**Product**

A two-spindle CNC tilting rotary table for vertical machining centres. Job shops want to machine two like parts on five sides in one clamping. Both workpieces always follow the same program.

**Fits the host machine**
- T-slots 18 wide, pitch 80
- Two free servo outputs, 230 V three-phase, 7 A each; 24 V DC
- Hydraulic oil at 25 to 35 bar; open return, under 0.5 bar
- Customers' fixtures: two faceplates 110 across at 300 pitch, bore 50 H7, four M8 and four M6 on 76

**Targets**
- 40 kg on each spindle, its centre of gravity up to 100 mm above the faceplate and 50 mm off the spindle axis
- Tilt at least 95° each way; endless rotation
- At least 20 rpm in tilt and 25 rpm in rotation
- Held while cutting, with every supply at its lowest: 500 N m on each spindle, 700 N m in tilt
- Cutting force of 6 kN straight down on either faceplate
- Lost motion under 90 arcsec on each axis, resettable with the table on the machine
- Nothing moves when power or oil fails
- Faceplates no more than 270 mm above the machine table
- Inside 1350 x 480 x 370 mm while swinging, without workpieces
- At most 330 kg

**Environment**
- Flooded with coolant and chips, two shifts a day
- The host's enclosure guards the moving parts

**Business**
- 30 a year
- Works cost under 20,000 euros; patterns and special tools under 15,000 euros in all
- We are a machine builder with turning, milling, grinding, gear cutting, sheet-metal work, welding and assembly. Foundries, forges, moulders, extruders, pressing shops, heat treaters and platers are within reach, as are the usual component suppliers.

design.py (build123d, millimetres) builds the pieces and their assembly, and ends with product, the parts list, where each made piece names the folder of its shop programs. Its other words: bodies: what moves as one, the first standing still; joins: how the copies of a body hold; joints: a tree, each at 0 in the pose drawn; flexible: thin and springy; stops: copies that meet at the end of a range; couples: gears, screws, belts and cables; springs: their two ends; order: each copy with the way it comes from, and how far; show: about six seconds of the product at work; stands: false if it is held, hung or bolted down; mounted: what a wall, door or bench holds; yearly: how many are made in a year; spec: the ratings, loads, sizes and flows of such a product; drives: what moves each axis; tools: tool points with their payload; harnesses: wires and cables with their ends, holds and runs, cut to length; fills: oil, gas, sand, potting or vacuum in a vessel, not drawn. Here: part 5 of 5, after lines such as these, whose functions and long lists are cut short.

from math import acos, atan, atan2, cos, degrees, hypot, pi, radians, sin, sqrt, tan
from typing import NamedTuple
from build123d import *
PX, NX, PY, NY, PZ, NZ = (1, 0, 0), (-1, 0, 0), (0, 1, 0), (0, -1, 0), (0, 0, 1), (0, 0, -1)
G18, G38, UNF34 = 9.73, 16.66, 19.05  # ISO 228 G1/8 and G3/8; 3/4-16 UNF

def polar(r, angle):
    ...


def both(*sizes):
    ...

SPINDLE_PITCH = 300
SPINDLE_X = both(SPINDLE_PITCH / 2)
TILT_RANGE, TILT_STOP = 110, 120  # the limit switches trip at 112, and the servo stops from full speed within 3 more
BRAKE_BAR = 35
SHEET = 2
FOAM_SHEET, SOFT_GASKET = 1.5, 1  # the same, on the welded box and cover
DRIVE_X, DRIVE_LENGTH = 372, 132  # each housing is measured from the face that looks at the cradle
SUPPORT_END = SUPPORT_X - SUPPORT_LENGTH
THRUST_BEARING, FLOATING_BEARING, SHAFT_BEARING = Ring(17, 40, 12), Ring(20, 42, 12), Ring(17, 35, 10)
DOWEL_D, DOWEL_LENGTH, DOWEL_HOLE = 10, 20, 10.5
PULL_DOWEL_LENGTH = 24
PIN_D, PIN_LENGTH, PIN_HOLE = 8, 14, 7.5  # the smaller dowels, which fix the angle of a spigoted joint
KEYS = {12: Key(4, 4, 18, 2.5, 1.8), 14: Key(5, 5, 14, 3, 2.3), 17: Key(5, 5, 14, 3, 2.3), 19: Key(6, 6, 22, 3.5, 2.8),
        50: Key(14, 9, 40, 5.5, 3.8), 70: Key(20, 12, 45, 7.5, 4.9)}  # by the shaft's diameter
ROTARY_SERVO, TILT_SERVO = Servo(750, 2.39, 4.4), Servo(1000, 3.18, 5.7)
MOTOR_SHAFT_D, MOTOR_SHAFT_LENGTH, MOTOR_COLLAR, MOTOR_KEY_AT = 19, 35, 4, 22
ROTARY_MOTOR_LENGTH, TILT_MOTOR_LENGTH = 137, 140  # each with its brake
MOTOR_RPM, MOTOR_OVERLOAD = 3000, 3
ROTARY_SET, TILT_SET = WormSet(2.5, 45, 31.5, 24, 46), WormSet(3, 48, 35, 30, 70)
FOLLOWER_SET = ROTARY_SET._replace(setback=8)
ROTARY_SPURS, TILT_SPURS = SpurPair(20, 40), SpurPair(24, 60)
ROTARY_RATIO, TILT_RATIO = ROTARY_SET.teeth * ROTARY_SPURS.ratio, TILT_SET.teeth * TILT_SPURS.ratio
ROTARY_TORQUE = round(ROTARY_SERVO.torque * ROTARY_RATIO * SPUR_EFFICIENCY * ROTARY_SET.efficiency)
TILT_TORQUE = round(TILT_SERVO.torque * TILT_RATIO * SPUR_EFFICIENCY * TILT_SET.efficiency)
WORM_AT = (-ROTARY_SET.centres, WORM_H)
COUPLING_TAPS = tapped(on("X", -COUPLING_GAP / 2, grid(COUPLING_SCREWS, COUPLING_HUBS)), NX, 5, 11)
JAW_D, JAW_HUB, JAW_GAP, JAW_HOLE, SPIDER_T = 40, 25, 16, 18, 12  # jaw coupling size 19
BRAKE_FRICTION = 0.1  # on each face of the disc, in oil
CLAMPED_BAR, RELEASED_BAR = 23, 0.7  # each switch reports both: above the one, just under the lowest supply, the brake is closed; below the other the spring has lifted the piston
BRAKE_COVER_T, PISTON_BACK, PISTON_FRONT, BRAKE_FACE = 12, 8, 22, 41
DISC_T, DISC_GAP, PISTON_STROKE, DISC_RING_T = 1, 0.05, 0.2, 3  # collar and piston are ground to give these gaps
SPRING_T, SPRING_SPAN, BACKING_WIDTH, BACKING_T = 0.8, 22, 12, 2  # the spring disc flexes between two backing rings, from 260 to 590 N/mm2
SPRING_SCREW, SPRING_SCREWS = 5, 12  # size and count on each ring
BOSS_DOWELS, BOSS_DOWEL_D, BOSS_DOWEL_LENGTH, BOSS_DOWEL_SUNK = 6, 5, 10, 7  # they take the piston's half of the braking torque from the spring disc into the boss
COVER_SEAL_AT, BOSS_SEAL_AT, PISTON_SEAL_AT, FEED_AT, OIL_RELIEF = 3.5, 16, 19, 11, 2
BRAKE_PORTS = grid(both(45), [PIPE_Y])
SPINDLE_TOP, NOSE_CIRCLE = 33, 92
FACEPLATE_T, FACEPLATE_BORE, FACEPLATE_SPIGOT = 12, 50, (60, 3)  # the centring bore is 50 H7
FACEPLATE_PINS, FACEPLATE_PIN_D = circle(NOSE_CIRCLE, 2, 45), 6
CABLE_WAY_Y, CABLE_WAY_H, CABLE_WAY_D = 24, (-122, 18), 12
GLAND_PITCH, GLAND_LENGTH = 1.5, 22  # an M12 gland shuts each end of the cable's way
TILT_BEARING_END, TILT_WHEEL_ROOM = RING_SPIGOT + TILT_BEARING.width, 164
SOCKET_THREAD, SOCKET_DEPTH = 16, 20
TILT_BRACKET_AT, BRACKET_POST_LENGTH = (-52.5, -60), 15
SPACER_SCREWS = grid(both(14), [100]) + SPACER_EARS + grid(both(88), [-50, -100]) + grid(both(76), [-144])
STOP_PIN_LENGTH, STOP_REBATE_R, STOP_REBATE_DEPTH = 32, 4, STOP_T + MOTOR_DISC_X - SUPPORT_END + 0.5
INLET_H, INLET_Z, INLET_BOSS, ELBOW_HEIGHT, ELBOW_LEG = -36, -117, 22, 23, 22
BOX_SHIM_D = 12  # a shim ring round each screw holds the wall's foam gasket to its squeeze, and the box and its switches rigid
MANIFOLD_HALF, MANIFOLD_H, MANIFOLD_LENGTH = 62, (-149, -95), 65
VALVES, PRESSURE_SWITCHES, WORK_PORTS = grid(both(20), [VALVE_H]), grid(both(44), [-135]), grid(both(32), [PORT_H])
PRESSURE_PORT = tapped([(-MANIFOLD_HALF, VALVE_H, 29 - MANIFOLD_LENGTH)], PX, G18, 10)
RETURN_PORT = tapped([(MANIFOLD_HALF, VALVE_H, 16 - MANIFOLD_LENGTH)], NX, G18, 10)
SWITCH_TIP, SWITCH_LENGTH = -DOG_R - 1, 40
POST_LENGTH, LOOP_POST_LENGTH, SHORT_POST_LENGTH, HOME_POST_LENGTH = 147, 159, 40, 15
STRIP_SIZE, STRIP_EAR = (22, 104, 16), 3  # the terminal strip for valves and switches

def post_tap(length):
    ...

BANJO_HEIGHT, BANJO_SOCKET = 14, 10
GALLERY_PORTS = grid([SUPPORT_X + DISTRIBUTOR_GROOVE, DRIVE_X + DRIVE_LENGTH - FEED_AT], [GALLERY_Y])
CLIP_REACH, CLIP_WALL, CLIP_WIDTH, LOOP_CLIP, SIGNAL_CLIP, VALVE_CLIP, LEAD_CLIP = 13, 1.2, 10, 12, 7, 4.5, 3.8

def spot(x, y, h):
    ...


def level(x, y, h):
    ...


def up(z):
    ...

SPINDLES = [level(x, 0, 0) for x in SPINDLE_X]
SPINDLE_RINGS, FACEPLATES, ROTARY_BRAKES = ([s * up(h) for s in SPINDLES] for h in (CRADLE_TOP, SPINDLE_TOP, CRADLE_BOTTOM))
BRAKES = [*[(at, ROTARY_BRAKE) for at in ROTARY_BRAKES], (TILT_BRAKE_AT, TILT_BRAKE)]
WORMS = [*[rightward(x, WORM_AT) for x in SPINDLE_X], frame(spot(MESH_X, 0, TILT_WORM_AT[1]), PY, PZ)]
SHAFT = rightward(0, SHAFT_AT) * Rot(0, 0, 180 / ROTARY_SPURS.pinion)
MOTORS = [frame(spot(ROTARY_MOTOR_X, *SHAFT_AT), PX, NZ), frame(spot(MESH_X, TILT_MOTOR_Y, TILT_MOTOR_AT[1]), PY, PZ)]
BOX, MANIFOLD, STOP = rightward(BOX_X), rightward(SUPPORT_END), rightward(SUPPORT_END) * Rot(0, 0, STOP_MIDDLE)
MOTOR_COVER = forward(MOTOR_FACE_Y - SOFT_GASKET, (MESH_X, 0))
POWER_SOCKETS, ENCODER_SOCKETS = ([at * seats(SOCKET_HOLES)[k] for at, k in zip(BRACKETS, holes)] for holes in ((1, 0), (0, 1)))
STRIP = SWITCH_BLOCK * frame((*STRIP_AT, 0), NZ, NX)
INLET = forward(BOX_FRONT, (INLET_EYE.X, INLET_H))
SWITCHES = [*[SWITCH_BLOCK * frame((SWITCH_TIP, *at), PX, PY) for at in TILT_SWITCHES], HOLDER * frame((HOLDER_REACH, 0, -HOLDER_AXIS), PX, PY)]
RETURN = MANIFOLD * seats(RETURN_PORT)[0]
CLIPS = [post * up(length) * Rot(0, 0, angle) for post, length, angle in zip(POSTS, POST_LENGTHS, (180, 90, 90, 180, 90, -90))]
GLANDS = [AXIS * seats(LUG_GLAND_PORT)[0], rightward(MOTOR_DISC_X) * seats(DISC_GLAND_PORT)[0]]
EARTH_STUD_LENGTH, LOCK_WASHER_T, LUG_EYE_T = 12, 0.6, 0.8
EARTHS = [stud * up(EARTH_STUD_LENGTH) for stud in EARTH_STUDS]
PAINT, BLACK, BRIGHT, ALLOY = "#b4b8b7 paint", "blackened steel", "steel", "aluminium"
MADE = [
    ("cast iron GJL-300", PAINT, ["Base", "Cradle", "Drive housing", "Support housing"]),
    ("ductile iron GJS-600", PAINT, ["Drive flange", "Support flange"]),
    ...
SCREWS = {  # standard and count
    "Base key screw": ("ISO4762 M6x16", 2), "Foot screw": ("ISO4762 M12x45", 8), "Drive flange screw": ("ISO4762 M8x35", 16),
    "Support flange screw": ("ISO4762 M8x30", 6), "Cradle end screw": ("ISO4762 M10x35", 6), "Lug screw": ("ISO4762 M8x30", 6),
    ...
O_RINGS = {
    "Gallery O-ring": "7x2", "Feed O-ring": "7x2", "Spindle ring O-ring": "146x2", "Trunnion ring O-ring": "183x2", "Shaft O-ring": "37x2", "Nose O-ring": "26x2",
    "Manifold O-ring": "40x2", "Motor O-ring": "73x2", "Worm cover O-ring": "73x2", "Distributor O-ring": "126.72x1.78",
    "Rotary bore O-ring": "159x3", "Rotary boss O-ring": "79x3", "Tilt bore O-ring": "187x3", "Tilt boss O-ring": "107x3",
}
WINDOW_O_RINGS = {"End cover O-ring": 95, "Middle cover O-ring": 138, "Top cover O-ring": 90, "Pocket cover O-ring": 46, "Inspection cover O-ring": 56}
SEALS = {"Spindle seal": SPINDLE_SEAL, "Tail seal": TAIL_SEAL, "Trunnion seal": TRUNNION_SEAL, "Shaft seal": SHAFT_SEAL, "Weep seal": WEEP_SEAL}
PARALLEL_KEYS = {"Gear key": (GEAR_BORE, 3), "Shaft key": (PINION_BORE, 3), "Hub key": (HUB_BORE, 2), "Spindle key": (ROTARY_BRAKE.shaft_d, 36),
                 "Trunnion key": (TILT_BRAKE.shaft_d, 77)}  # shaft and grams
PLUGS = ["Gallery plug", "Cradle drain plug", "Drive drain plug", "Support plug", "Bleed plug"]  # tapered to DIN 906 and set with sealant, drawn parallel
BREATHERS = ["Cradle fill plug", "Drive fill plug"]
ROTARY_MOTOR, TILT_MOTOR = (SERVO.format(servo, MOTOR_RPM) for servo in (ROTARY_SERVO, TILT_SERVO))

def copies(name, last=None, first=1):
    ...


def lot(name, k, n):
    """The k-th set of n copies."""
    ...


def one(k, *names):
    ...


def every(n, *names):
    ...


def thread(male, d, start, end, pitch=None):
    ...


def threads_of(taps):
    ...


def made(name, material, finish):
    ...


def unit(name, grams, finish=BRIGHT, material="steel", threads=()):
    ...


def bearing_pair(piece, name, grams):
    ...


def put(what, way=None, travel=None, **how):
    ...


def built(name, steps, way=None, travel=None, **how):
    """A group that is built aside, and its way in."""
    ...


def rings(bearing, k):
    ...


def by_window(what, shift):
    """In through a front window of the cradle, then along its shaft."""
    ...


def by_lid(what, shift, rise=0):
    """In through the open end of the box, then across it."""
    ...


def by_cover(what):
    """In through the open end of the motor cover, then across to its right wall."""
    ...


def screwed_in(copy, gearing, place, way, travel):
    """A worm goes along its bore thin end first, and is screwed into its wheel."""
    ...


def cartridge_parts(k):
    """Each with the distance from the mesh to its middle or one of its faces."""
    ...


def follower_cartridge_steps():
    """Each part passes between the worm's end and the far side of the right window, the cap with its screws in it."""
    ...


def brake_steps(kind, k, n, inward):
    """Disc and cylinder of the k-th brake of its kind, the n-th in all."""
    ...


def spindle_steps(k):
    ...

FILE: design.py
def trunnion_ring_steps(k, way):
    back = [-v for v in way]
    return [*built(f"trunnion ring {k}", [put(f"Trunnion ring-{k}"), put(f"Trunnion seal-{k}", back, 20), put(f"Trunnion ring O-ring-{k}", back, 10)], way, 50),
            put(lot("Trunnion ring screw", k, 20), way, 50)]


def cover_steps(name, way, k=1):
    return built(f"{name.lower()} {k}", [put(f"{name}-{k}"), put(f"{name} O-ring-{k}", [-v for v in way], 15)], way, 20)


def hood_steps(k, way):
    return [put(f"Hood gasket-{k}", way, 20), put(f"Cable hood-{k}", way, 20), put(lot("Hood lock washer", k, 4), way, 60), put(lot("Hood screw", k, 4), way, 60),
            put(f"Drain grommet-{k}", NZ, 10)]


def bracket_steps(k, plug_side, way):
    side, out = Vector(plug_side), list(Vector(way) * 170)
    return [put(f"Socket bracket-{k}", way, 170), put(lot("Bracket screw", k, 2), way, 180),
            *[put(f"{name}-{k}", path=[list(side * -19), out]) for name in ("Power socket", "Encoder socket")[::round(side.Z)]],
            put([f"Socket nut-{k}", f"Socket nut-{k + 2}"], path=[list(side * 17), out])]


def pipe_steps(pipe, k, ways, way, travel):
    eyes = [put(f"Banjo eye-{2 * k - 1 + j}", ways[j], 20) for j in (0, 1)]
    return built(pipe.lower(), [put(f"{pipe}-1"), *eyes], way, travel)


CRADLE_STEPS = [
    put("Cradle-1"),
    *built("drive shaft", [put("Drive shaft-1"), put(rings("Shaft", 1), NX, 100), put(rings("Shaft", 2), PX, 60), put("Shaft key-1", list(Plane(SHAFT).x_dir), 20)],
           NX, 100),
    by_window("Rotary pinion-1", 16.5), by_window("Shaft washer-1", 1), by_window("Shaft screw-1", 12.5),
    *spindle_steps(1), screwed_in("Lead worm-1", ROTARY_SET, WORMS[0], PX, 600),
    *spindle_steps(2), screwed_in("Follower worm-1", FOLLOWER_SET, WORMS[1], PX, 300),
    *follower_cartridge_steps(), by_window(rings("Floating", 2), -95), by_window("Worm circlip-2", -90),
    *[by_window(what, SPINDLE_PITCH / 2 - middle) for what, middle in cartridge_parts(1)], put(rings("Floating", 1), NX, 170), put("Worm circlip-1", NX, 170),
    put("Gear key-1", path=[[0, 4, 0], [-18, 0, 0], [0, -80, 0]]), by_window("Rotary gear-1", -16.5), by_window("Gear washer-1", -1),
    by_window("Gear screw-1", -12.5),
    put("Coupling body-1", NY, 60, turn={"at": spot(0, *WORM_AT), "axis": PX, "angle": 180}), put(copies("Coupling cap", 2), NY, 60),
    put(copies("Coupling screw"), NY, 70),
    put("Bore cap-1", NX, 20), put("Bore cap-2", PX, 20), put("Feed O-ring-1", NX, 20), put(copies("Cradle end dowel", 2), PX, 20),
    *pipe_steps("Feed pipe", 1, (NX, PX), NZ, 40), *pipe_steps("Link pipe", 2, (NX, PX), NZ, 40), put(copies("Banjo bolt", 4) + ["Bleed plug-1"], NZ, 50),
    put(one(1, "Switch holder", "Home flag"), NZ, 40), put(copies("Switch holder screw") + ["Flag screw-1"], NZ, 40),
    put("Home switch-1", NX, 30), put("Switch nut-4", NX, 30), put("Home post-1", NZ, 50),
    *cover_steps("End cover", NY), *cover_steps("End cover", NY, 2), *cover_steps("Middle cover", NY),
    put(one(1, "Nameplate", "Oil tag") + copies("Cradle drain plug", 2), NY, 20), put(copies("Front cover screw") + copies("Nameplate screw"), NY, 20),
    put(one(1, "Sight glass", "Sight glass pane"), NY, 20),
    *cover_steps("Top cover", PZ), *cover_steps("Pocket cover", PZ), put(copies("Top cover screw") + copies("Cradle fill plug", 2), PZ, 20),
]
DRIVE_HEAD_STEPS = [
    put("Drive housing-1"),
    *built("drive trunnion", [put("Drive trunnion-1"), put(rings("Tilt", 1), PX, 100), put("Tilt collar-1", PX, 80), put("Trunnion key-1", PY, 60)], NX, 130),
    *trunnion_ring_steps(1, NX), *brake_steps("Tilt", 1, 3, NX), put("Bleed plug-2", PX, 20),
    screwed_in("Tilt worm-1", TILT_SET, WORMS[2], PY, 240), *[put(what, PY, 70) for what, _ in cartridge_parts(3)],
    *cover_steps("Worm cover", PY), put(copies("Worm cover screw") + ["Drive drain plug-1"], PY, 20),
    put(rings("Floating", 3), NY, 80), put("Worm circlip-3", NY, 70), put("Gear key-2", path=[[0, 0, 4], [0, -50, 0]]),
    put("Tilt gear-1", NY, 50), put("Gear washer-2", NY, 40), put("Gear screw-2", NY, 40),
    put("Plate gasket-1", NY, 30), put("Motor plate-1", NY, 30), put(copies("Motor plate screw") + ["Motor O-ring-1"], NY, 40),
    *cover_steps("Inspection cover", PZ), put(copies("Inspection cover screw") + one(1, "Drive fill plug", "Drive tag"), PZ, 20),
    put(one(2, "Sight glass", "Sight glass pane"), PX, 30), put("Filler plug-1", NX, 50), put("Drive flange-1", NX, 20), put(copies("Drive flange screw"), NX, 50),
]
SUPPORT_STEPS = [
    put("Support housing-1"), put("Support plug-1", NZ, 20), put(copies("Leak-off plug", 2), PY, 20),
    put("Stop block-1", NX, 20), put(copies("Stop screw"), NX, 30), put(copies("Stop pin", 2), NX, 40),
    put(copies("Distributor O-ring", 2), NX, 40), put(copies("Distributor seal", 2), NX, 40),
    *built("support trunnion", [put("Support trunnion-1"), put(rings("Support", 1), NX, 80), put("Trunnion circlip-1", NX, 60)], PX, 90),
    *trunnion_ring_steps(2, PX), put(["Feed O-ring-2", "Nose O-ring-1", "Trunnion dowel-1"], PX, 10), put("Trunnion dowel-2", NX, 10),
    put("Support flange-1", PX, 20), put(copies("Support flange screw"), PX, 50), put("Shaft O-ring-1", PX, 20),
]
BOX_STUDS = ["Loop post-1", "Earth stud-1", *copies("Short post", 3), *copies("Bracket stud", 2)]
BOX_WELDMENT = [put("Box wall-1"), put(BOX_STUDS, NX, 20), *built("box shell", [put("Box shell-1"), put(lot("Hood nut", 1, 4), PY, 10)], NX, 20),
                put("Box floor-1", NX, 190), put("Box frame-1", NX, 20), put("Inlet boss-1", PY, 20)]
COVER_WELDMENT = [put("Cover flange-1"), *built("cover shell", [put("Cover shell-1"), put(lot("Hood nut", 2, 4), NX, 10)], NY, 20),
                  put("Earth stud-2", NX, 20), put("Cover floor-1", NY, 140), put("Cover front-1", NY, 20)]
ORDER = [
    put("Base-1"), put("Gallery plug-1", PX, 20), put(copies("Gallery O-ring", 2), PZ, 20),
    *built("swivel", [*built("cradle", CRADLE_STEPS), *built("drive head", DRIVE_HEAD_STEPS, PX, 30),
                      *[put(lot("Cradle end screw", row, 3), path=[[-36, 0, 0], [0, 0, -140]]) for row in (2, 1)],
                      *built("support", SUPPORT_STEPS, NX, 100), put(lot("Lug screw", 1, 3), path=[[32, 0, 0], [0, 0, 100]]),
                      put(lot("Lug screw", 2, 3), path=[[32, 0, 0], [0, 0, -60]]),
                      put("Lug dowel-1", path=[[26, 0, 0], [0, 0, 80]]), put("Lug dowel-2", path=[[26, 0, 0], [0, 0, -50]]),
                      put("Cable gland-1", path=[[9, 0, 0], [0, 0, -50]]), put("Lead clip-1", NZ, 50), put("Clip screw-6", NZ, 50),
                      put("Pan-1", NZ, 80), put(lot("Pan screw", 1, 9), NY, 40), put(lot("Pan screw", 2, 9), PY, 40)], PZ, 30),
    put(copies("Foot screw"), NZ, 70), put(copies("Foot dowel", 4), NZ, 70), put(copies("Base key", 2), NZ, 20), put(copies("Base key screw"), NZ, 30),

    put(one(1, "Shaft seal", "Weep seal"), NX, 80), put("Hub key-1", path=[list(Plane(SHAFT).x_dir * 4), [-80, 0, 0]]),
    put("Shaft hub-1", NX, 80), put("Hub washer-1", NX, 60), put("Hub screw-1", NX, 60),
    put("Spider-1", NX, 60), put("Motor disc-1", NX, 20), put(copies("Motor disc screw") + ["Cable gland-2"], NX, 40),
    *built("rotary motor", [put(one(1, "Rotary motor case", "Rotary motor shaft")), put("Motor hub-1", PX, 30),
                            put("Hub set screw-1", list(Plane(SHAFT).x_dir), 30)], NX, 90),
    put(lot("Motor screw", 1, 4), NX, 150),
    *built("valve block", [put("Manifold-1"), put(copies("Manifold O-ring", 2), PX, 10), put(every(2, "Pressure switch", "Solenoid valve"), NX, 50)], NX, 170),
    put(copies("Manifold screw"), NX, 170), *[put(layer, NX, 170) for layer in ("Spacer gasket-1", "Box spacer-1", "Box gasket-1")],
    put(copies("Box shim", len(SPACER_SCREWS)), NX, 170), *built("box", BOX_WELDMENT, NX, 160),
    put(copies("Box screw", 2), path=[[-40, 0, 0], [0, 0, -15], [-180, 0, 0]]), put("Box screw-3", path=[[-40, 0, 0], [0, -15, 0], [-180, 0, 0]]),
    put(copies("Box screw", first=4), NX, 220),
    put(copies("Limit dog", 2) + ["Home dog-1"], NX, 190), put(copies("Limit dog screw") + copies("Home dog screw"), NX, 190),
    put("Return grommet-1", PY, 10), put("Return adapter-1", PY, 70), put("Inlet elbow-1", NY, 20), by_lid("Terminal strip-1", 15), put(copies("Strip screw"), NX, 190),
    *pipe_steps("Supply pipe", 3, (PZ, PX), NX, 180), by_lid("Banjo bolt-5", 25), by_lid("Banjo bolt-6", -25, 70),
    put("Switch block-1", NX, 180), put(copies("Switch block screw"), NX, 180), by_lid(copies("Proximity switch", 3), -30), by_lid(copies("Switch nut", 3), -30),
    *bracket_steps(1, NZ, NX), *hood_steps(1, NY),
    put(one(1, "Cable post", "Earth lock washer"), NX, 190), put("Earth screw-1", NX, 190),
    put(every(2, "Loop clip", "Signal clip"), NX, 150), put("Valve clip-1", path=[[-65, 0, 0], [0, 0, 20], [-90, 0, 0]]), put(copies("Clip screw", 5), NX, 150),
    put("Lid gasket-1", NX, 10), put("Box lid-1", NX, 10), put(copies("Lid screw"), NX, 20),
    *built("tilt motor", [put(one(1, "Tilt motor case", "Tilt motor shaft")), put("Tilt pinion-1", PY, 40), put("Gear washer-3", PY, 10),
                          put("Gear screw-3", PY, 20)], NY, 60),
    put(lot("Motor screw", 2, 4) + copies("Bracket post", 2), NY, 150), *bracket_steps(2, PZ, NY),
    *built("motor cover", [*COVER_WELDMENT, *hood_steps(2, PX),
                           by_cover("Earth lock washer-2"), by_cover("Earth screw-2"), put("Cover gasket-1", PY, 10)], NY, 140),
    put(copies("Motor cover screw"), NY, 150), put(copies("Faceplate dowel", 4), PZ, 20),
    put(copies("Faceplate", 2), PZ, 20), put(copies("Faceplate screw"), PZ, 30), put(copies("Centre plug", 2), PZ, 20), put(copies("Centre plug screw"), PZ, 30),
]

BODIES = {
    "frame": ["Base-1"],
    "cradle": [
        *one(1, "Cradle", "Drive flange", "Support flange", "Pan", "Middle cover", "Top cover", "Pocket cover",
             "Middle cover O-ring", "Top cover O-ring", "Pocket cover O-ring",
             "Nameplate", "Oil tag", "Sight glass", "Sight glass pane", "Tilt brake disc", "Tilt disc ring", "Shaft seal", "Shaft O-ring", "Rotary motor case",
             "Drive trunnion", "Tilt bearing inner", "Tilt collar", "Trunnion key", "Tilt wheel", "Support trunnion", "Support bearing inner", "Trunnion circlip",
             "Motor disc", "Home dog", "Switch holder", "Feed pipe", "Link pipe", "Bleed plug", "Cable post", "Loop clip", "Clip screw", "Home post"),
        "Nose O-ring-1", "Home switch-1", "Switch nut-4", "Lead clip-1", "Clip screw-6",
        *every(2, "Lug dowel", "Cradle end dowel", "Feed O-ring", "Bore cap", "End cover", "End cover O-ring", "Cradle fill plug", "Cradle drain plug",
               "Spindle bearing outer", "Spindle ring", "Spindle seal", "Spindle ring O-ring", "Rotary brake cover", "Rotary spring disc", "Rotary boss O-ring",
               "Rotary inner backing", "Tail seal", "Cable gland", "Cartridge", "Cartridge cap", "Floating bearing outer",
               "Shaft bearing outer", "Limit dog", "Trunnion dowel"),
        *every(4, "Thrust bearing outer", "Motor screw", "Banjo eye", "Banjo bolt"),
        *every(None, "Drive flange screw", "Support flange screw", "Cradle end screw", "Lug screw", "Pan screw", "Front cover screw", "Top cover screw",
               "Nameplate screw", "Spindle ring screw", "Rotary brake screw", "Motor disc screw", "Limit dog screw", "Home dog screw", "Switch holder screw"),
        "Rotary bore O-ring-1", "Rotary bore O-ring-3", *every(8, "Cartridge screw", "Adjusting screw"), *copies("Boss screw", 2 * SPRING_SCREWS),
        *copies("Boss dowel", 2 * BOSS_DOWELS), *copies("Wheel screw", first=17),
    ],
    **{f"spindle {k}": [*one(k, "Spindle", "Spindle bearing inner", "Faceplate", "Centre plug", "Spindle collar", "Spindle key", "Rotary wheel",
                             "Rotary brake disc", "Rotary disc ring"), *lot("Faceplate dowel", k, 2),
                        *lot("Faceplate screw", k, 8), *lot("Centre plug screw", k, 4), *lot("Wheel screw", k, 8)] for k in (1, 2)},
    "rotary worms": [*one(1, "Lead worm", "Follower worm", "Coupling body", "Rotary gear", "Gear key", "Gear washer", "Gear screw"),
                     *every(2, "Coupling cap", "Locknut", "Floating bearing inner", "Worm circlip"), *copies("Thrust bearing inner", 4), *copies("Coupling screw")],
    "rotary rotor": [*one(1, "Rotary motor shaft", "Motor hub", "Hub set screw", "Spider", "Shaft hub", "Drive shaft", "Rotary pinion"),
                     *one(1, "Shaft key", "Shaft washer", "Shaft screw", "Hub key", "Hub washer", "Hub screw"), *copies("Shaft bearing inner", 2)],
    "tilt worm": [*one(1, "Tilt worm", "Tilt gear"), *one(2, "Gear key", "Gear washer", "Gear screw"),
                  *one(3, "Locknut", "Floating bearing inner", "Worm circlip"), *lot("Thrust bearing inner", 3, 2)],
    "tilt rotor": [*one(1, "Tilt motor shaft", "Tilt pinion"), *one(3, "Gear washer", "Gear screw")],
    **{f"piston {k}": [*one(k, "Rotary piston", "Rotary outer backing"), f"Rotary bore O-ring-{2 * k}", *lot("Piston screw", k, SPRING_SCREWS)] for k in (1, 2)},
    "tilt piston": ["Tilt piston-1", "Tilt outer backing-1", "Tilt bore O-ring-2", *lot("Piston screw", 3, SPRING_SCREWS)],
}
BODIES["spindle 1"] += one(1, "Home flag", "Flag screw")
PRESSED = [  # seals and caps are sold oversize and the trapped dowels m6, but are drawn at their nominal size
    ("Support bearing inner-1", "Support trunnion-1"),
    *zip(copies("Floating bearing inner", 3), one(1, "Lead worm", "Follower worm", "Tilt worm")),
    *[(ring, "Drive shaft-1") for ring in copies("Shaft bearing inner", 2)],
    *[pair for k in (1, 2) for pair in (one(k, "Spindle seal", "Spindle ring"), one(k, "Tail seal", "Rotary brake cover"),
                                        one(k, "Trunnion seal", "Trunnion ring"))],
    ("Shaft seal-1", "Support trunnion-1"), ("Weep seal-1", "Support housing-1"),
    *[(nut, shell) for k, shell in enumerate(one(1, "Box shell", "Cover shell"), 1) for nut in lot("Hood nut", k, 4)],
    *[(copy, "Cradle-1") for copy in every(2, "Bore cap", "Lug dowel", "Cradle end dowel")],
    *[(copy, "Support flange-1") for copy in copies("Lug dowel", 2)], *[(copy, "Base-1") for copy in copies("Foot dowel", 4)],
    *[(copy, "Support housing-1") for copy in every(2, "Stop pin", "Foot dowel")], *[(copy, "Drive housing-1") for copy in lot("Foot dowel", 2, 2)],
    *[(copy, "Support trunnion-1") for copy in copies("Trunnion dowel", 2)], *[(copy, f"Spindle-{k}") for k in (1, 2) for copy in lot("Faceplate dowel", k, 2)],
    *[(copy, "Stop block-1") for copy in copies("Stop pin", 2)],
    *[(copy, cover) for n, cover in enumerate([*copies("Rotary brake cover", 2), "Tilt brake cover-1"], 1) for copy in lot("Boss dowel", n, BOSS_DOWELS)],
]
WELDED = [("Box shell", "Box wall"), ("Box floor", "Box wall"), ("Box floor", "Box shell"), ("Box frame", "Box shell"), ("Box frame", "Box floor"),
          ("Inlet boss", "Box shell"),
          ("Cover shell", "Cover flange"), ("Cover floor", "Cover flange"), ("Cover floor", "Cover shell"), ("Cover front", "Cover shell"),
          ("Cover front", "Cover floor")]
CYLINDERS = [("brake 1", "cradle", "piston 1", "Rotary", 1), ("brake 2", "cradle", "piston 2", "Rotary", 2), ("tilt brake", "frame", "tilt piston", "Tilt", 1)]


def hinge(name, on_body, moves, place, axis, **more):
    return {"name": name, "type": "hinge", "on": on_body, "moves": moves, "at": list(place.position), "axis": axis, **more}


def servo_drive(joint, motor, torque, ratio):
    return {"joint": joint, "by": one(1, f"{motor} motor case", f"{motor} motor shaft"), "rated": torque, "peak": MOTOR_OVERLOAD * torque,
            "speed": 6 * MOTOR_RPM / ratio, "brake": True}


def piston_force(brake):
    return round(BRAKE_BAR / 10 * pi / 4 * (brake.bore ** 2 - brake.boss ** 2), -2)


def clamping_force(brake):
    """What the disc needs, on its two faces, to hold the brake's torque."""
    return round(1000 * brake.torque / (2 * BRAKE_FRICTION * (brake.rim + brake.bore - 2) / 4), -2)


def brakes(stroke):
    return {"move": {joint: stroke for joint, *_ in CYLINDERS}, "seconds": 0.3}


def point(place, x=0, y=0, z=0):
    return [round(v, 2) for v in (place * Pos(x, y, z)).position]


def oil_line(start, end):
    return {"of": "hydraulic oil", "bar": BRAKE_BAR, "in": start, "out": end}


def lead(copy, at, out):
    return {"on": copy, "by": "lead", "at": at, "out": out}


def socketed(kind, k):
    """A lead that ends in its socket on a bracket."""
    place, by = {"Power": (POWER_SOCKETS[k - 1], "M12 power 6"), "Encoder": (ENCODER_SOCKETS[k - 1], "M12 8")}[kind]
    return {"on": f"Socket bracket-{k}", "drawn": f"{kind} socket-{k}", "by": by, "at": point(place, z=-SOCKET_DEPTH), "out": list(-Plane(place).z_dir)}


def socket_earth(k, out):
    """The earth lead of a power socket's shell."""
    return lead(f"Power socket-{k}", list(Vector(point(POWER_SOCKETS[k - 1], z=6 - SOCKET_DEPTH)) + Vector(out) * 7.5), out)


def strip_plug(ways, along):
    return {"on": "Terminal strip-1", "by": f"pluggable 3.81 {ways}", "at": point(STRIP, -5, along, STRIP_SIZE[2]), "out": NX, "row": PZ}


def clipped(clip, place, bore, along):
    return {"by": clip, "at": point(place, CLIP_REACH, 0, bore / 2 + CLIP_WALL), "along": along}


def inline(mate, out):
    return {"by": "Micro-Fit 1x3", "mates": mate, "body": "cradle", "at": point(GLANDS[1], z=47), "out": out, "row": PZ}


def gripped(k):
    return {"by": f"Cable gland-{k}", "at": point(GLANDS[k - 1], z=GLAND_LENGTH - 3), "along": list(Plane(GLANDS[k - 1]).z_dir), "after": f"Cable gland-{k}"}


def earthed(k, out):
    return {"on": f"Earth screw-{k}", "by": "ring M5", "at": point(EARTHS[k - 1], z=LOCK_WASHER_T), "out": out, "row": NX}


def cable(kind, d, start, end, prefix, cores, first_pin=1):
    return {"kind": kind, "d": d, "from": start, "to": end,
            "cores": [[f"{prefix} {net}", str(k + 1), str(k + first_pin), colour, amps] for k, (net, colour, amps) in enumerate(cores)]}


def motor_cable(kind, d, prefix, servo, brake=()):
    """To an M-coded socket: the phases on 1 to 3, a brake on 4 and 5, and the earth core on the PE contact, which is bonded to the shell."""
    power = cable(kind, d, "motor", "power", prefix, [("U", "red", servo.amps), ("V", "white", servo.amps), ("W", "black", servo.amps), *brake])
    power["cores"].append(["PE", "PE", "PE", "green-yellow", 0])
    return power


MOTOR_BRAKE = [("brake 24V", "brown", 0.4), ("brake 0V", "blue", 0.4)]
ENCODER = [("5V", "red", 0.15), ("0V", "black", 0.15), ("data A", "blue", 0.01), ("data B", "violet", 0.01), ("battery", "orange", 0.01),
           ("battery 0V", "white", 0.01), ("thermal A", "brown", 0.01), ("thermal B", "grey", 0.01)]
SENSOR = [("24V", "brown", 0.02), ("0V", "blue", 0.02), ("signal", "black", 0.01)]
VALVE = [("feed", "AWG22 brown", 0.7), ("return", "AWG22 blue", 0.7)]
PRESSURE = [("24V", "AWG24 brown", 0.03), ("0V", "AWG24 blue", 0.03), ("clamped", "AWG24 black", 0.01), ("released", "AWG24 white", 0.01)]
VALVE_ENDS = {"tilt valve": (VALVE, 0), "rotary valve": (VALVE, 2), "tilt pressure": (PRESSURE, 4), "rotary pressure": (PRESSURE, 8)}  # wires, and ways before them
SWITCH_ENDS = ["front limit", "back limit", "tilt home"]
LEADS_X = SUPPORT_END - MANIFOLD_LENGTH - 30
EARTH_LOOP = [(-20, -80, 40), (10, -90, 85), (50, -75, 70), (62, -30, 55)]  # slack for the cover to be drawn off

# Supplies and earth all come from the host machine, which holds their fuses, amplifiers and emergency stop. Its cables come in through the hoods:
#   to each power socket 230 V three-phase with earth, 4.4 A for the rotary motor and 5.7 A for the tilt motor, and 24 V, 0.4 A, for the motor's brake;
#   to each encoder socket 5 V, 0.15 A, the data pair, the battery, and two cores by which the motor's thermal protector trips its amplifier;
#   to the terminal strip 24 V: 0.7 A for each valve, which clamps while it is fed and vents when it isn't, three tilt switches,
#   the rotary home switch and two pressure switches. The host moves an axis only on "released", and cuts clamped only on "clamped".
# Each motor and encoder lead's screen is clamped in its socket's shell, and goes on through the host's plug to the amplifier.
# Box and motor cover are earthed from the power sockets' shells by leads and studs of their own.
HARNESSES = [
    # laid in the flange's open channel before the support meets the cradle; both tails then pass straight through their glands
    {"name": "Home", "after": "Shaft O-ring-1",
     "ends": {"switch": {"on": "Home switch-1", "by": "M8 3", "at": point(SWITCHES[3], z=-SWITCH_LENGTH), "out": NX, "fitted_in_place": True,
                         "after": "Clip screw-6"},
              "plug": {**inline("Rotary.home", PX), "fitted_in_place": True, "after": "Clip screw-1"}},
     "holds": {"keel": {**clipped("Lead clip-1", CLIPS[5], LEAD_CLIP, NX), "after": "Clip screw-6"}, "lug": gripped(1), "disc": gripped(2)},
     "runs": [["switch", 55, "keel", 28, "lug"],
              ["lug", 333, *[spot(x, CABLE_WAY_Y, h) for x, h in ((-355, -121), (-366, -105), (-360, 0), (-372, 18), (-470, 18))], "disc"], ["disc", 20, "plug"]],
     "cables": [cable("3x0.14 cable", 3.5, "switch", "plug", "rotary home", SENSOR)]},
    {"name": "Rotary", "after": "Clip screw-1",
     "ends": {"motor": lead("Rotary motor case-1", point(MOTORS[0], -13, 46, -40), NX),
              "encoder": lead("Rotary motor case-1", point(MOTORS[0], 13, 46, 18 - ROTARY_MOTOR_LENGTH), NX),
              "home": inline("Home.plug", NX), "power": socketed("Power", 1), "feedback": socketed("Encoder", 1), "input": strip_plug(3, 44)},
     "holds": {"swinging": clipped("Loop clip-1", CLIPS[0], LOOP_CLIP, PZ), "fixed": clipped("Loop clip-2", CLIPS[1], LOOP_CLIP, NY),
               "fork": {"at": point(CLIPS[0], CLIP_REACH, -17, LOOP_CLIP / 2 + CLIP_WALL), "along": PZ}},
     "runs": [["motor", 123, "fork", 17, "swinging"], ["encoder", 74, "fork"], ["home", 118, spot(-620, CABLE_WAY_Y, 0), "fork"],
              ["swinging", 555, *[spot(-639 - 3 * k, *polar(58 + 7 * k, 100 + 55 * k)) for k in range(7)], "fixed"],
              ["fixed", 145, spot(-590, -132, 80), "power"], ["fixed", 157, "feedback"], ["fixed", 202, "input"]],
     "cables": [motor_cable("6x0.5 screened robot cable", 7, "rotary", ROTARY_SERVO, MOTOR_BRAKE),
                cable("8x0.08 screened robot cable", 4.6, "encoder", "feedback", "rotary", ENCODER),
                cable("3x0.14 robot cable", 3.5, "home", "input", "rotary home", SENSOR)]},
    {"name": "Switches", "after": "Clip screw-1",
     "ends": {"plug": strip_plug(9, 17),
              **{end: lead(f"Proximity switch-{k}", point(at, z=-SWITCH_LENGTH), NY) for k, (end, at) in enumerate(zip(SWITCH_ENDS, SWITCHES), 1)}},
     "runs": [[end, length, "plug"] for end, length in zip(SWITCH_ENDS, (90, 82, 74))],
     "cables": [cable("3x0.14 cable", 3.5, end, "plug", end, SENSOR, 3 * k + 1) for k, end in enumerate(SWITCH_ENDS)]},
    {"name": "Valves", "after": "Clip screw-1",
     "ends": {"plug": strip_plug(12, -27),
              **{end: lead(copy, spot(LEADS_X, y, h - radius), NZ) for end, copy, (y, h), radius
                 in zip(VALVE_ENDS, every(2, "Solenoid valve", "Pressure switch"), VALVES + PRESSURE_SWITCHES, (18, 18, 10, 10))}},
     "holds": {"low": clipped("Signal clip-1", CLIPS[2], SIGNAL_CLIP, NY), "high": clipped("Signal clip-2", CLIPS[3], SIGNAL_CLIP, PZ),
               "floor": clipped("Valve clip-1", CLIPS[4], VALVE_CLIP, NY)},
     "runs": [*[list(run) for run in zip(VALVE_ENDS, (115, 72, 85, 76), 2 * ["low", "floor"])], ["floor", 102, "low"],
              {"via": ["low", 135, "high", 65, "plug"], "cover": "braid"}],
     "wires": [[f"{end} {net}", f"{end}.{j}", f"plug.{before + j}", size, amps]
               for end, (wires, before) in VALVE_ENDS.items() for j, (net, size, amps) in enumerate(wires, 1)]},
    {"name": "Tilt", "after": "Socket nut-2",
     "ends": {"motor": lead("Tilt motor case-1", point(MOTORS[1], -22, 46, -27), NZ),
              "encoder": lead("Tilt motor case-1", point(MOTORS[1], 4, 46, 30 - TILT_MOTOR_LENGTH), NZ),
              "power": socketed("Power", 2), "feedback": socketed("Encoder", 2)},
     "runs": [["motor", 195, point(MOTOR_COVER, -3, -130, 21), "power"], ["encoder", 240, point(MOTOR_COVER, -3, -130, 75), "feedback"]],
     "cables": [motor_cable("6x0.75 screened cable", 8.1, "tilt", TILT_SERVO, MOTOR_BRAKE),
                cable("8x0.08 screened cable", 4.6, "encoder", "feedback", "tilt", ENCODER)]},
    {"name": "Box earth", "after": "Earth screw-1",
     "ends": {"socket": socket_earth(1, NY), "earth": earthed(1, NY)},
     "runs": [["socket", 110, "earth"]],
     "wires": [["PE", "socket.1", "earth.1", "0.75 mm2 green-yellow"]]},
    {"name": "Cover earth", "after": "Socket nut-2",
     "ends": {"socket": socket_earth(2, PX), "earth": earthed(2, NZ)},
     "runs": [["socket", 320, *[point(MOTOR_COVER, *at) for at in EARTH_LOOP], "earth"]],
     "wires": [["PE", "socket.1", "earth.1", "0.75 mm2 green-yellow"]]},
]

product = {
    "name": "Two-spindle CNC tilting rotary table",
    "yearly": 30,
    "pieces": {
        **{name: made(name, material, finish) for material, finish, names in MADE for name in names},
        **{name: {"bought": standard, "finish": BLACK} for name, (standard, _) in SCREWS.items()},
        **{name: {"bought": f"ORING {size}", "material": "rubber NBR"} for name, size in O_RINGS.items()},
        **{name: unit("radial shaft seal NBR {}x{}x{}".format(*seal) + (", form AS with dust lip" if seal.dust_lip else ""), round(seal.d * seal.width / 16),
                      "black rubber", "rubber NBR") for name, seal in SEALS.items()},
        **{name: unit(f"O-ring NBR {bore}x2, laid round a window", round(bore / 80, 1), "black rubber", "rubber NBR") for name, bore in WINDOW_O_RINGS.items()},
        # a slipper is folded into a kidney to enter its groove, and sized with a mandrel
        "Distributor seal": {**unit("swivel slipper seal, carbon-filled PTFE, for groove 125x129.9x2.2", 1.7, "dark grey plastic", "PTFE"), "flexible": True},
        **{name: unit("socket pipe plug G1/8", 3, BLACK, threads=[thread(True, G18, 0, -8)]) for name in PLUGS},
        **{name: unit("socket plug G1/8 with oil-tight breather membrane", 3, BLACK, threads=[thread(True, G18, 0, -8)]) for name in BREATHERS},
        **{name: unit(f"pull dowel ISO 8735 {DOWEL_D}x{PULL_DOWEL_LENGTH}", 12) for name in ("Foot dowel", "Lug dowel")},
        "Cradle end dowel": {"bought": "ISO2338 10x20"},
        "Trunnion dowel": {"bought": "ISO2338 8x14"},
        "Leak-off plug": unit("sintered bronze vent plug G1/8, flush", 3, "bronze", "sintered bronze", [thread(True, G18, 0, -8)]),
        "Stop pin": unit(f"hardened dowel pin ISO 8734 {DOWEL_D}x{STOP_PIN_LENGTH}", 20),
        "Boss dowel": unit(f"hardened dowel pin ISO 8734 {BOSS_DOWEL_D}x{BOSS_DOWEL_LENGTH}", 1.5),
        "Faceplate dowel": unit(f"hardened dowel pin ISO 8734 {FACEPLATE_PIN_D}x{PIN_LENGTH}", 3),
        "Box shim": unit(f"shim ring DIN 988 6x{BOX_SHIM_D}x{SOFT_GASKET}", 0.7),
        **{name: unit("parallel key DIN 6885 A {}x{}x{}".format(*KEYS[shaft_d]), grams) for name, (shaft_d, grams) in PARALLEL_KEYS.items()},
        **bearing_pair("Spindle bearing", "crossed roller bearing 100x140x16, preloaded, sealed and greased", 830),
        **bearing_pair("Tilt bearing", "crossed roller bearing 120x180x25, preloaded", 2620),
        **bearing_pair("Support bearing", "deep groove ball bearing 61926 2RS 130x180x24", 1600),
        **bearing_pair("Thrust bearing", "angular contact thrust ball bearing 760203 17x40x12", 75),
        **{f"Floating bearing {ring}": {"bought": "BEARING 6004"} for ring in ("inner", "outer")},
        **{f"Shaft bearing {ring}": {"bought": "BEARING 6003"} for ring in ("inner", "outer")},
        "Rotary motor case": unit(ROTARY_MOTOR, 2700, "black paint", "aluminium"),
        "Rotary motor shaft": unit(ROTARY_MOTOR, 200, threads=[thread(False, 6, MOTOR_SHAFT_LENGTH, MOTOR_SHAFT_LENGTH - 14)]),
        "Tilt motor case": unit(TILT_MOTOR, 3100, "black paint", "aluminium"),
        "Tilt motor shaft": unit(TILT_MOTOR, 200, threads=[thread(False, 6, MOTOR_SHAFT_LENGTH, MOTOR_SHAFT_LENGTH - 14)]),
        "Motor hub": unit("jaw coupling hub size 19, bore 19 keyed", 75, ALLOY, "aluminium",
                          [thread(False, 5, [JAW_D / 2, 0, -JAW_HUB / 2], [12.3, 0, -JAW_HUB / 2])]),
        "Shaft hub": unit("jaw coupling hub size 19, bore 12 keyed", 85, ALLOY, "aluminium"),
        "Spider": unit("backlash-free coupling spider size 19, 98 Shore A", 7, "red plastic", "rubber PU"),
        "Coupling body": unit("steel bellows coupling 18 N m, 40x74, with half-shell hubs, bores 15", 130, threads=threads_of(COUPLING_TAPS)),
        "Coupling cap": unit("half-shell clamp for bellows coupling 40, bore 15", 45),
        "Locknut": unit("precision locknut M17x1, self-locking", 35, BLACK, threads=[thread(False, THRUST_BEARING.bore, 0, 10, 1)]),
        "Worm circlip": unit("circlip DIN 471 20x1.2", 1.3, BLACK, "spring steel"),
        "Trunnion circlip": unit("snap ring for shafts SW 130x2.5", 32, BLACK, "spring steel"),
        "Bore cap": unit("sealing end cap NBR 42x7", 12, "black rubber", "rubber NBR"),
        "Sight glass": unit("oil sight glass G3/8", 18, BLACK, threads=[thread(True, G38, 0, -9)]),
        "Sight glass pane": unit("oil sight glass G3/8", 1, "clear", "glass"),
        "Filler plug": unit("hexagon oil filler plug G3/8", 24, BLACK, threads=[thread(True, G38, 0, -9)]),
        "Proximity switch": unit("inductive proximity switch M8x1 24 V PNP, 4 mm range, with lead", 18, material="stainless steel",
                                 threads=[thread(True, 8, 0, -SWITCH_LENGTH, 1)]),
        "Home switch": unit("inductive proximity switch M8x1 24 V PNP, 4 mm range, with M8 connector", 14, material="stainless steel",
                            threads=[thread(True, 8, 0, -SWITCH_LENGTH, 1)]),
        **{name: unit(f"hexagon spacer stud M5x{length}", 7, "zinc steel", threads=[thread(True, 5, 0, -6), *threads_of(post_tap(length))])
           for name, length in (("Home post", HOME_POST_LENGTH), ("Bracket post", BRACKET_POST_LENGTH))},
        **{name: unit(f"tapped weld stud M5, 10x{length}", round(0.55 * length), threads=threads_of(post_tap(length)))
           for name, length in (("Short post", SHORT_POST_LENGTH), ("Bracket stud", SHORT_POST_LENGTH), ("Earth stud", EARTH_STUD_LENGTH))},
        **{name: unit(f"nylon P-clip {bore} for M5", 1, "black plastic", "PA66")
           for name, bore in (("Loop clip", LOOP_CLIP), ("Signal clip", SIGNAL_CLIP), ("Valve clip", VALVE_CLIP), ("Lead clip", LEAD_CLIP))},
        "Cable gland": {"bought": "GLAND M12"},
        **{name: unit("serrated lock washer DIN 6798 A 5.3", 0.3, "zinc steel", "spring steel") for name in ("Earth lock washer", "Hood lock washer")},
        "Hood nut": {"bought": "CLINCH M5"},
        "Switch nut": {"bought": "ISO4035 M8x1"},
        # valves, pressure switches, elbow, adapter, filler plug and sight glasses come with captive seals, which aren't drawn
        "Solenoid valve": unit("3/2 cartridge solenoid valve size 08, 24 V 17 W", 330, "black paint", threads=[thread(True, UNF34, 0, -10)]),
        "Pressure switch": unit(f"electronic pressure switch G1/8, 24 V, two outputs: over {CLAMPED_BAR} bar and under {RELEASED_BAR} bar", 70, "zinc steel",
                                threads=[thread(True, G18, 0, -8)]),
        "Banjo eye": unit("brazing banjo eye G1/8 for 6 tube, with sealing edges", 17),
        "Banjo bolt": unit("banjo bolt G1/8", 17, "zinc steel", threads=[thread(True, G18, -BANJO_HEIGHT + 2, -BANJO_HEIGHT - 8)]),
        "Inlet elbow": unit("hydraulic stud elbow G1/8 for 6 tube", 65, "chrome", threads=[thread(True, G18, 0, -8)]),
        "Return adapter": unit("hydraulic extension nipple G1/8 male to G1/8 female, 65 long", 120, "zinc steel",
                               threads=[thread(True, G18, 0, -8), thread(False, G18, 65, 55)]),
        "Return grommet": unit("grommet NBR 18x24x2", 3, "black rubber", "rubber NBR"),
        "Drain grommet": unit("one-way drain grommet NBR for a hole of 10 in sheet of 2", 1, "black rubber", "rubber NBR"),
        **{name: unit(f"M12 panel socket, metal shell with screen clamp, {rating}", 28, "chrome", "brass", [thread(True, SOCKET_THREAD, -SHEET, 5)])
           for name, rating in (("Power socket", "M-coded 5 + PE, 630 V 8 A, PE bonded to the shell"), ("Encoder socket", "A-coded, 8 pins"))},
        "Socket nut": unit("EMC lock nut M16x1.5", 3, "chrome", "brass", [thread(False, SOCKET_THREAD, 0, 3)]),
        "Terminal strip": unit("terminal strip 24-way, 160 V 8 A, screw terminals to pluggable 3.81 headers", 45, "green plastic", "PA66"),
    },
    "bodies": BODIES,
    "joins": [
        *[[a, b, "press"] for a, b in PRESSED], *[[*one(1, a, b), "weld"] for a, b in WELDED],
        ["Oil tag-1", "Cradle-1", "glue"], ["Drive tag-1", "Drive housing-1", "glue"],
        *[[stud, "Box wall-1", "weld"] for stud in BOX_STUDS], ["Earth stud-2", "Cover shell-1", "weld"],
        # the eyes are torch brazed with silver
        *[[eye, f"{pipe}-1", "solder"] for k, pipe in enumerate(("Feed pipe", "Link pipe", "Supply pipe"), 1) for eye in lot("Banjo eye", k, 2)],
        *[[clip, shaft, "snap"] for clip, shaft in zip(copies("Worm circlip", 3) + ["Trunnion circlip-1"],
                                                       one(1, "Lead worm", "Follower worm", "Tilt worm", "Support trunnion"))],
        *[[half, shaft, "clamp"] for k, shaft in enumerate(one(1, "Lead worm", "Follower worm"), 1) for half in ("Coupling body-1", f"Coupling cap-{k}")],
    ],
    "joints": [
        # the tilt's working range: the limit switches trip 2 degrees beyond it, and the block stops it at 10
        hinge("tilt", "frame", "cradle", level(DRIVE_X + TILT_BEARING_END / 2, 0, 0), PX, range=both(TILT_RANGE)),
        hinge("rotary", "cradle", "spindle 1", SPINDLES[0], PZ),
        hinge("rotary 2", "cradle", "spindle 2", SPINDLES[1], PZ),
        hinge("rotary worms", "cradle", "rotary worms", WORMS[0], PX),
        hinge("rotary motor", "cradle", "rotary rotor", MOTORS[0], PX),
        hinge("tilt worm", "frame", "tilt worm", WORMS[2], PY),
        hinge("tilt motor", "frame", "tilt rotor", MOTORS[1], PY),
        # a piston meets its disc at the end of this range, then bends it 0.05 further onto the housing's face
        *[{"name": joint, "type": "slide", "on": on_body, "moves": piston, "at": list((at * up(PISTON_SEAL_AT)).position), "axis": list(Plane(at).z_dir),
           "range": [0, PISTON_STROKE]}
          for (joint, on_body, piston, *_), (at, _) in zip(CYLINDERS, BRAKES)],
    ],
    "stops": [{"joint": joint, "at": at, "between": one(k, f"{kind} piston", f"{kind} {meets}")}
              for joint, _, _, kind, k in CYLINDERS for at, meets in ((0, "brake cover"), (PISTON_STROKE, "brake disc"))],
    "couples": [
        {"follows": "rotary worms", "drive": "rotary", "ratio": -ROTARY_SET.teeth, "between": ["Lead worm-1", "Rotary wheel-1"]},
        {"follows": "rotary 2", "drive": "rotary worms", "ratio": -1 / ROTARY_SET.teeth, "between": ["Rotary wheel-2", "Follower worm-1"]},
        {"follows": "rotary motor", "drive": "rotary worms", "ratio": -ROTARY_SPURS.ratio, "between": ["Rotary pinion-1", "Rotary gear-1"]},
        {"follows": "tilt worm", "drive": "tilt", "ratio": -TILT_SET.teeth, "between": ["Tilt worm-1", "Tilt wheel-1"]},
        {"follows": "tilt motor", "drive": "tilt worm", "ratio": -TILT_SPURS.ratio, "between": ["Tilt pinion-1", "Tilt gear-1"]},
    ],
    "springs": [{"copy": f"{kind} spring disc-{k}", "from": [on_body, list((at * Pos((brake.boss_circle - BACKING_WIDTH + 1) / 2, 0, PISTON_FRONT)).position)],
                 "to": [piston, list((at * Pos(brake.piston_circle / 2, 0, PISTON_FRONT)).position)]}
                for (_, on_body, piston, kind, k), (at, brake) in zip(CYLINDERS, BRAKES)],
    "drives": [
        # at its peak a motor bends the teeth of one stalled wheel with 190 N/mm2 (1.5 teeth bearing); their bronze yields at 280
        servo_drive("tilt", "Tilt", TILT_TORQUE, TILT_RATIO), servo_drive("rotary", "Rotary", ROTARY_TORQUE, ROTARY_RATIO),
        *[{"joint": joint, "by": one(k, f"{kind} brake cover", f"{kind} piston"), "rated": piston_force(brake), "peak": piston_force(brake), "speed": 2,
           "brake": False}
          for (joint, _, _, kind, k), (_, brake) in zip(CYLINDERS, BRAKES)],
    ],
    "tools": [{"on": f"Faceplate-{k}", "at": spot(x, 0, SPINDLE_TOP + FACEPLATE_T), "payload_kg": 40} for k, x in enumerate(SPINDLE_X, 1)],
    "fills": [{"in": "Cradle-1", "of": "mineral oil", "litres": 1.5}, {"in": "Drive housing-1", "of": "mineral oil", "litres": 0.4}],  # to the sight glasses
    "stands": False,
    "mounted": ["Base-1"],
    "order": ORDER,
    "harnesses": HARNESSES,
    "show": [
        {"move": {"tilt": 90, "rotary": 90}, "seconds": 1.3}, brakes(PISTON_STROKE), brakes(0),
        {"move": {"rotary": 270}, "seconds": 1.3}, {"move": {"tilt": -45, "rotary": 360}, "seconds": 2}, {"move": {"tilt": 0}, "seconds": 0.8},
    ],
    "spec": {
        "grams": 296000,
        "size": [1223, 410, 318],
        "volts": 230,
        "watts": ROTARY_SERVO.watts + TILT_SERVO.watts,
        "mates": [
            ["Motor disc-1", "servo 80 input", point(MOTORS[0]), NX], ["Motor plate-1", "servo 80 input", point(MOTORS[1]), NY],
            ["Return adapter-1", "G1/8 port"], ["Base key-1", "tenon 18 h7"], ["Cable hood-1", "M32x1.5"], ["Faceplate-1", "centring bore 50 H7"],
        ],
        "work": [
            {"drive": "tilt", "by": "motor", "out": "tilt", "travel": 2 * TILT_RANGE, "newtons": 180000, "rated": 1000 * TILT_TORQUE},
            *[{"drive": joint, "by": "fluid", "out": joint, "travel": PISTON_STROKE, "newtons": clamping_force(brake), "rated": piston_force(brake)}
              for (joint, *_), (_, brake) in zip(CYLINDERS, BRAKES)],
        ],
        "loads": [
            *[{"on": f"Faceplate-{k}", "newtons": 6860, "way": NZ, "at": point(at, z=FACEPLATE_T)} for k, at in enumerate(FACEPLATES, 1)],
            *[{"in": copy, "bar": BRAKE_BAR} for copy in one(1, "Manifold", "Supply pipe", "Rotary brake cover", "Tilt brake cover")],
            # the gears carry the motors' peaks; the higher clamping torques pass through the brakes
            {"joint": "tilt", "newton_metres": MOTOR_OVERLOAD * TILT_TORQUE}, {"joint": "rotary", "newton_metres": MOTOR_OVERLOAD * ROTARY_TORQUE},
        ],
        "flows": [
            oil_line(point(INLET, 0, 2 - ELBOW_LEG, ELBOW_HEIGHT), point(MANIFOLD, 0, *PRESSURE_PORT.places[0][1:])),
            oil_line(point(MANIFOLD, *VALVES[0], -10), spot(*GALLERY_PORTS[1], -90)),
            oil_line(point(MANIFOLD, *VALVES[1], -10), point(ROTARY_BRAKES[1], *BRAKE_PORTS[0], 3)),
            oil_line(point(MANIFOLD, 0, *RETURN_PORT.places[0][1:]), point(RETURN, z=60)),
        ],
    },
}
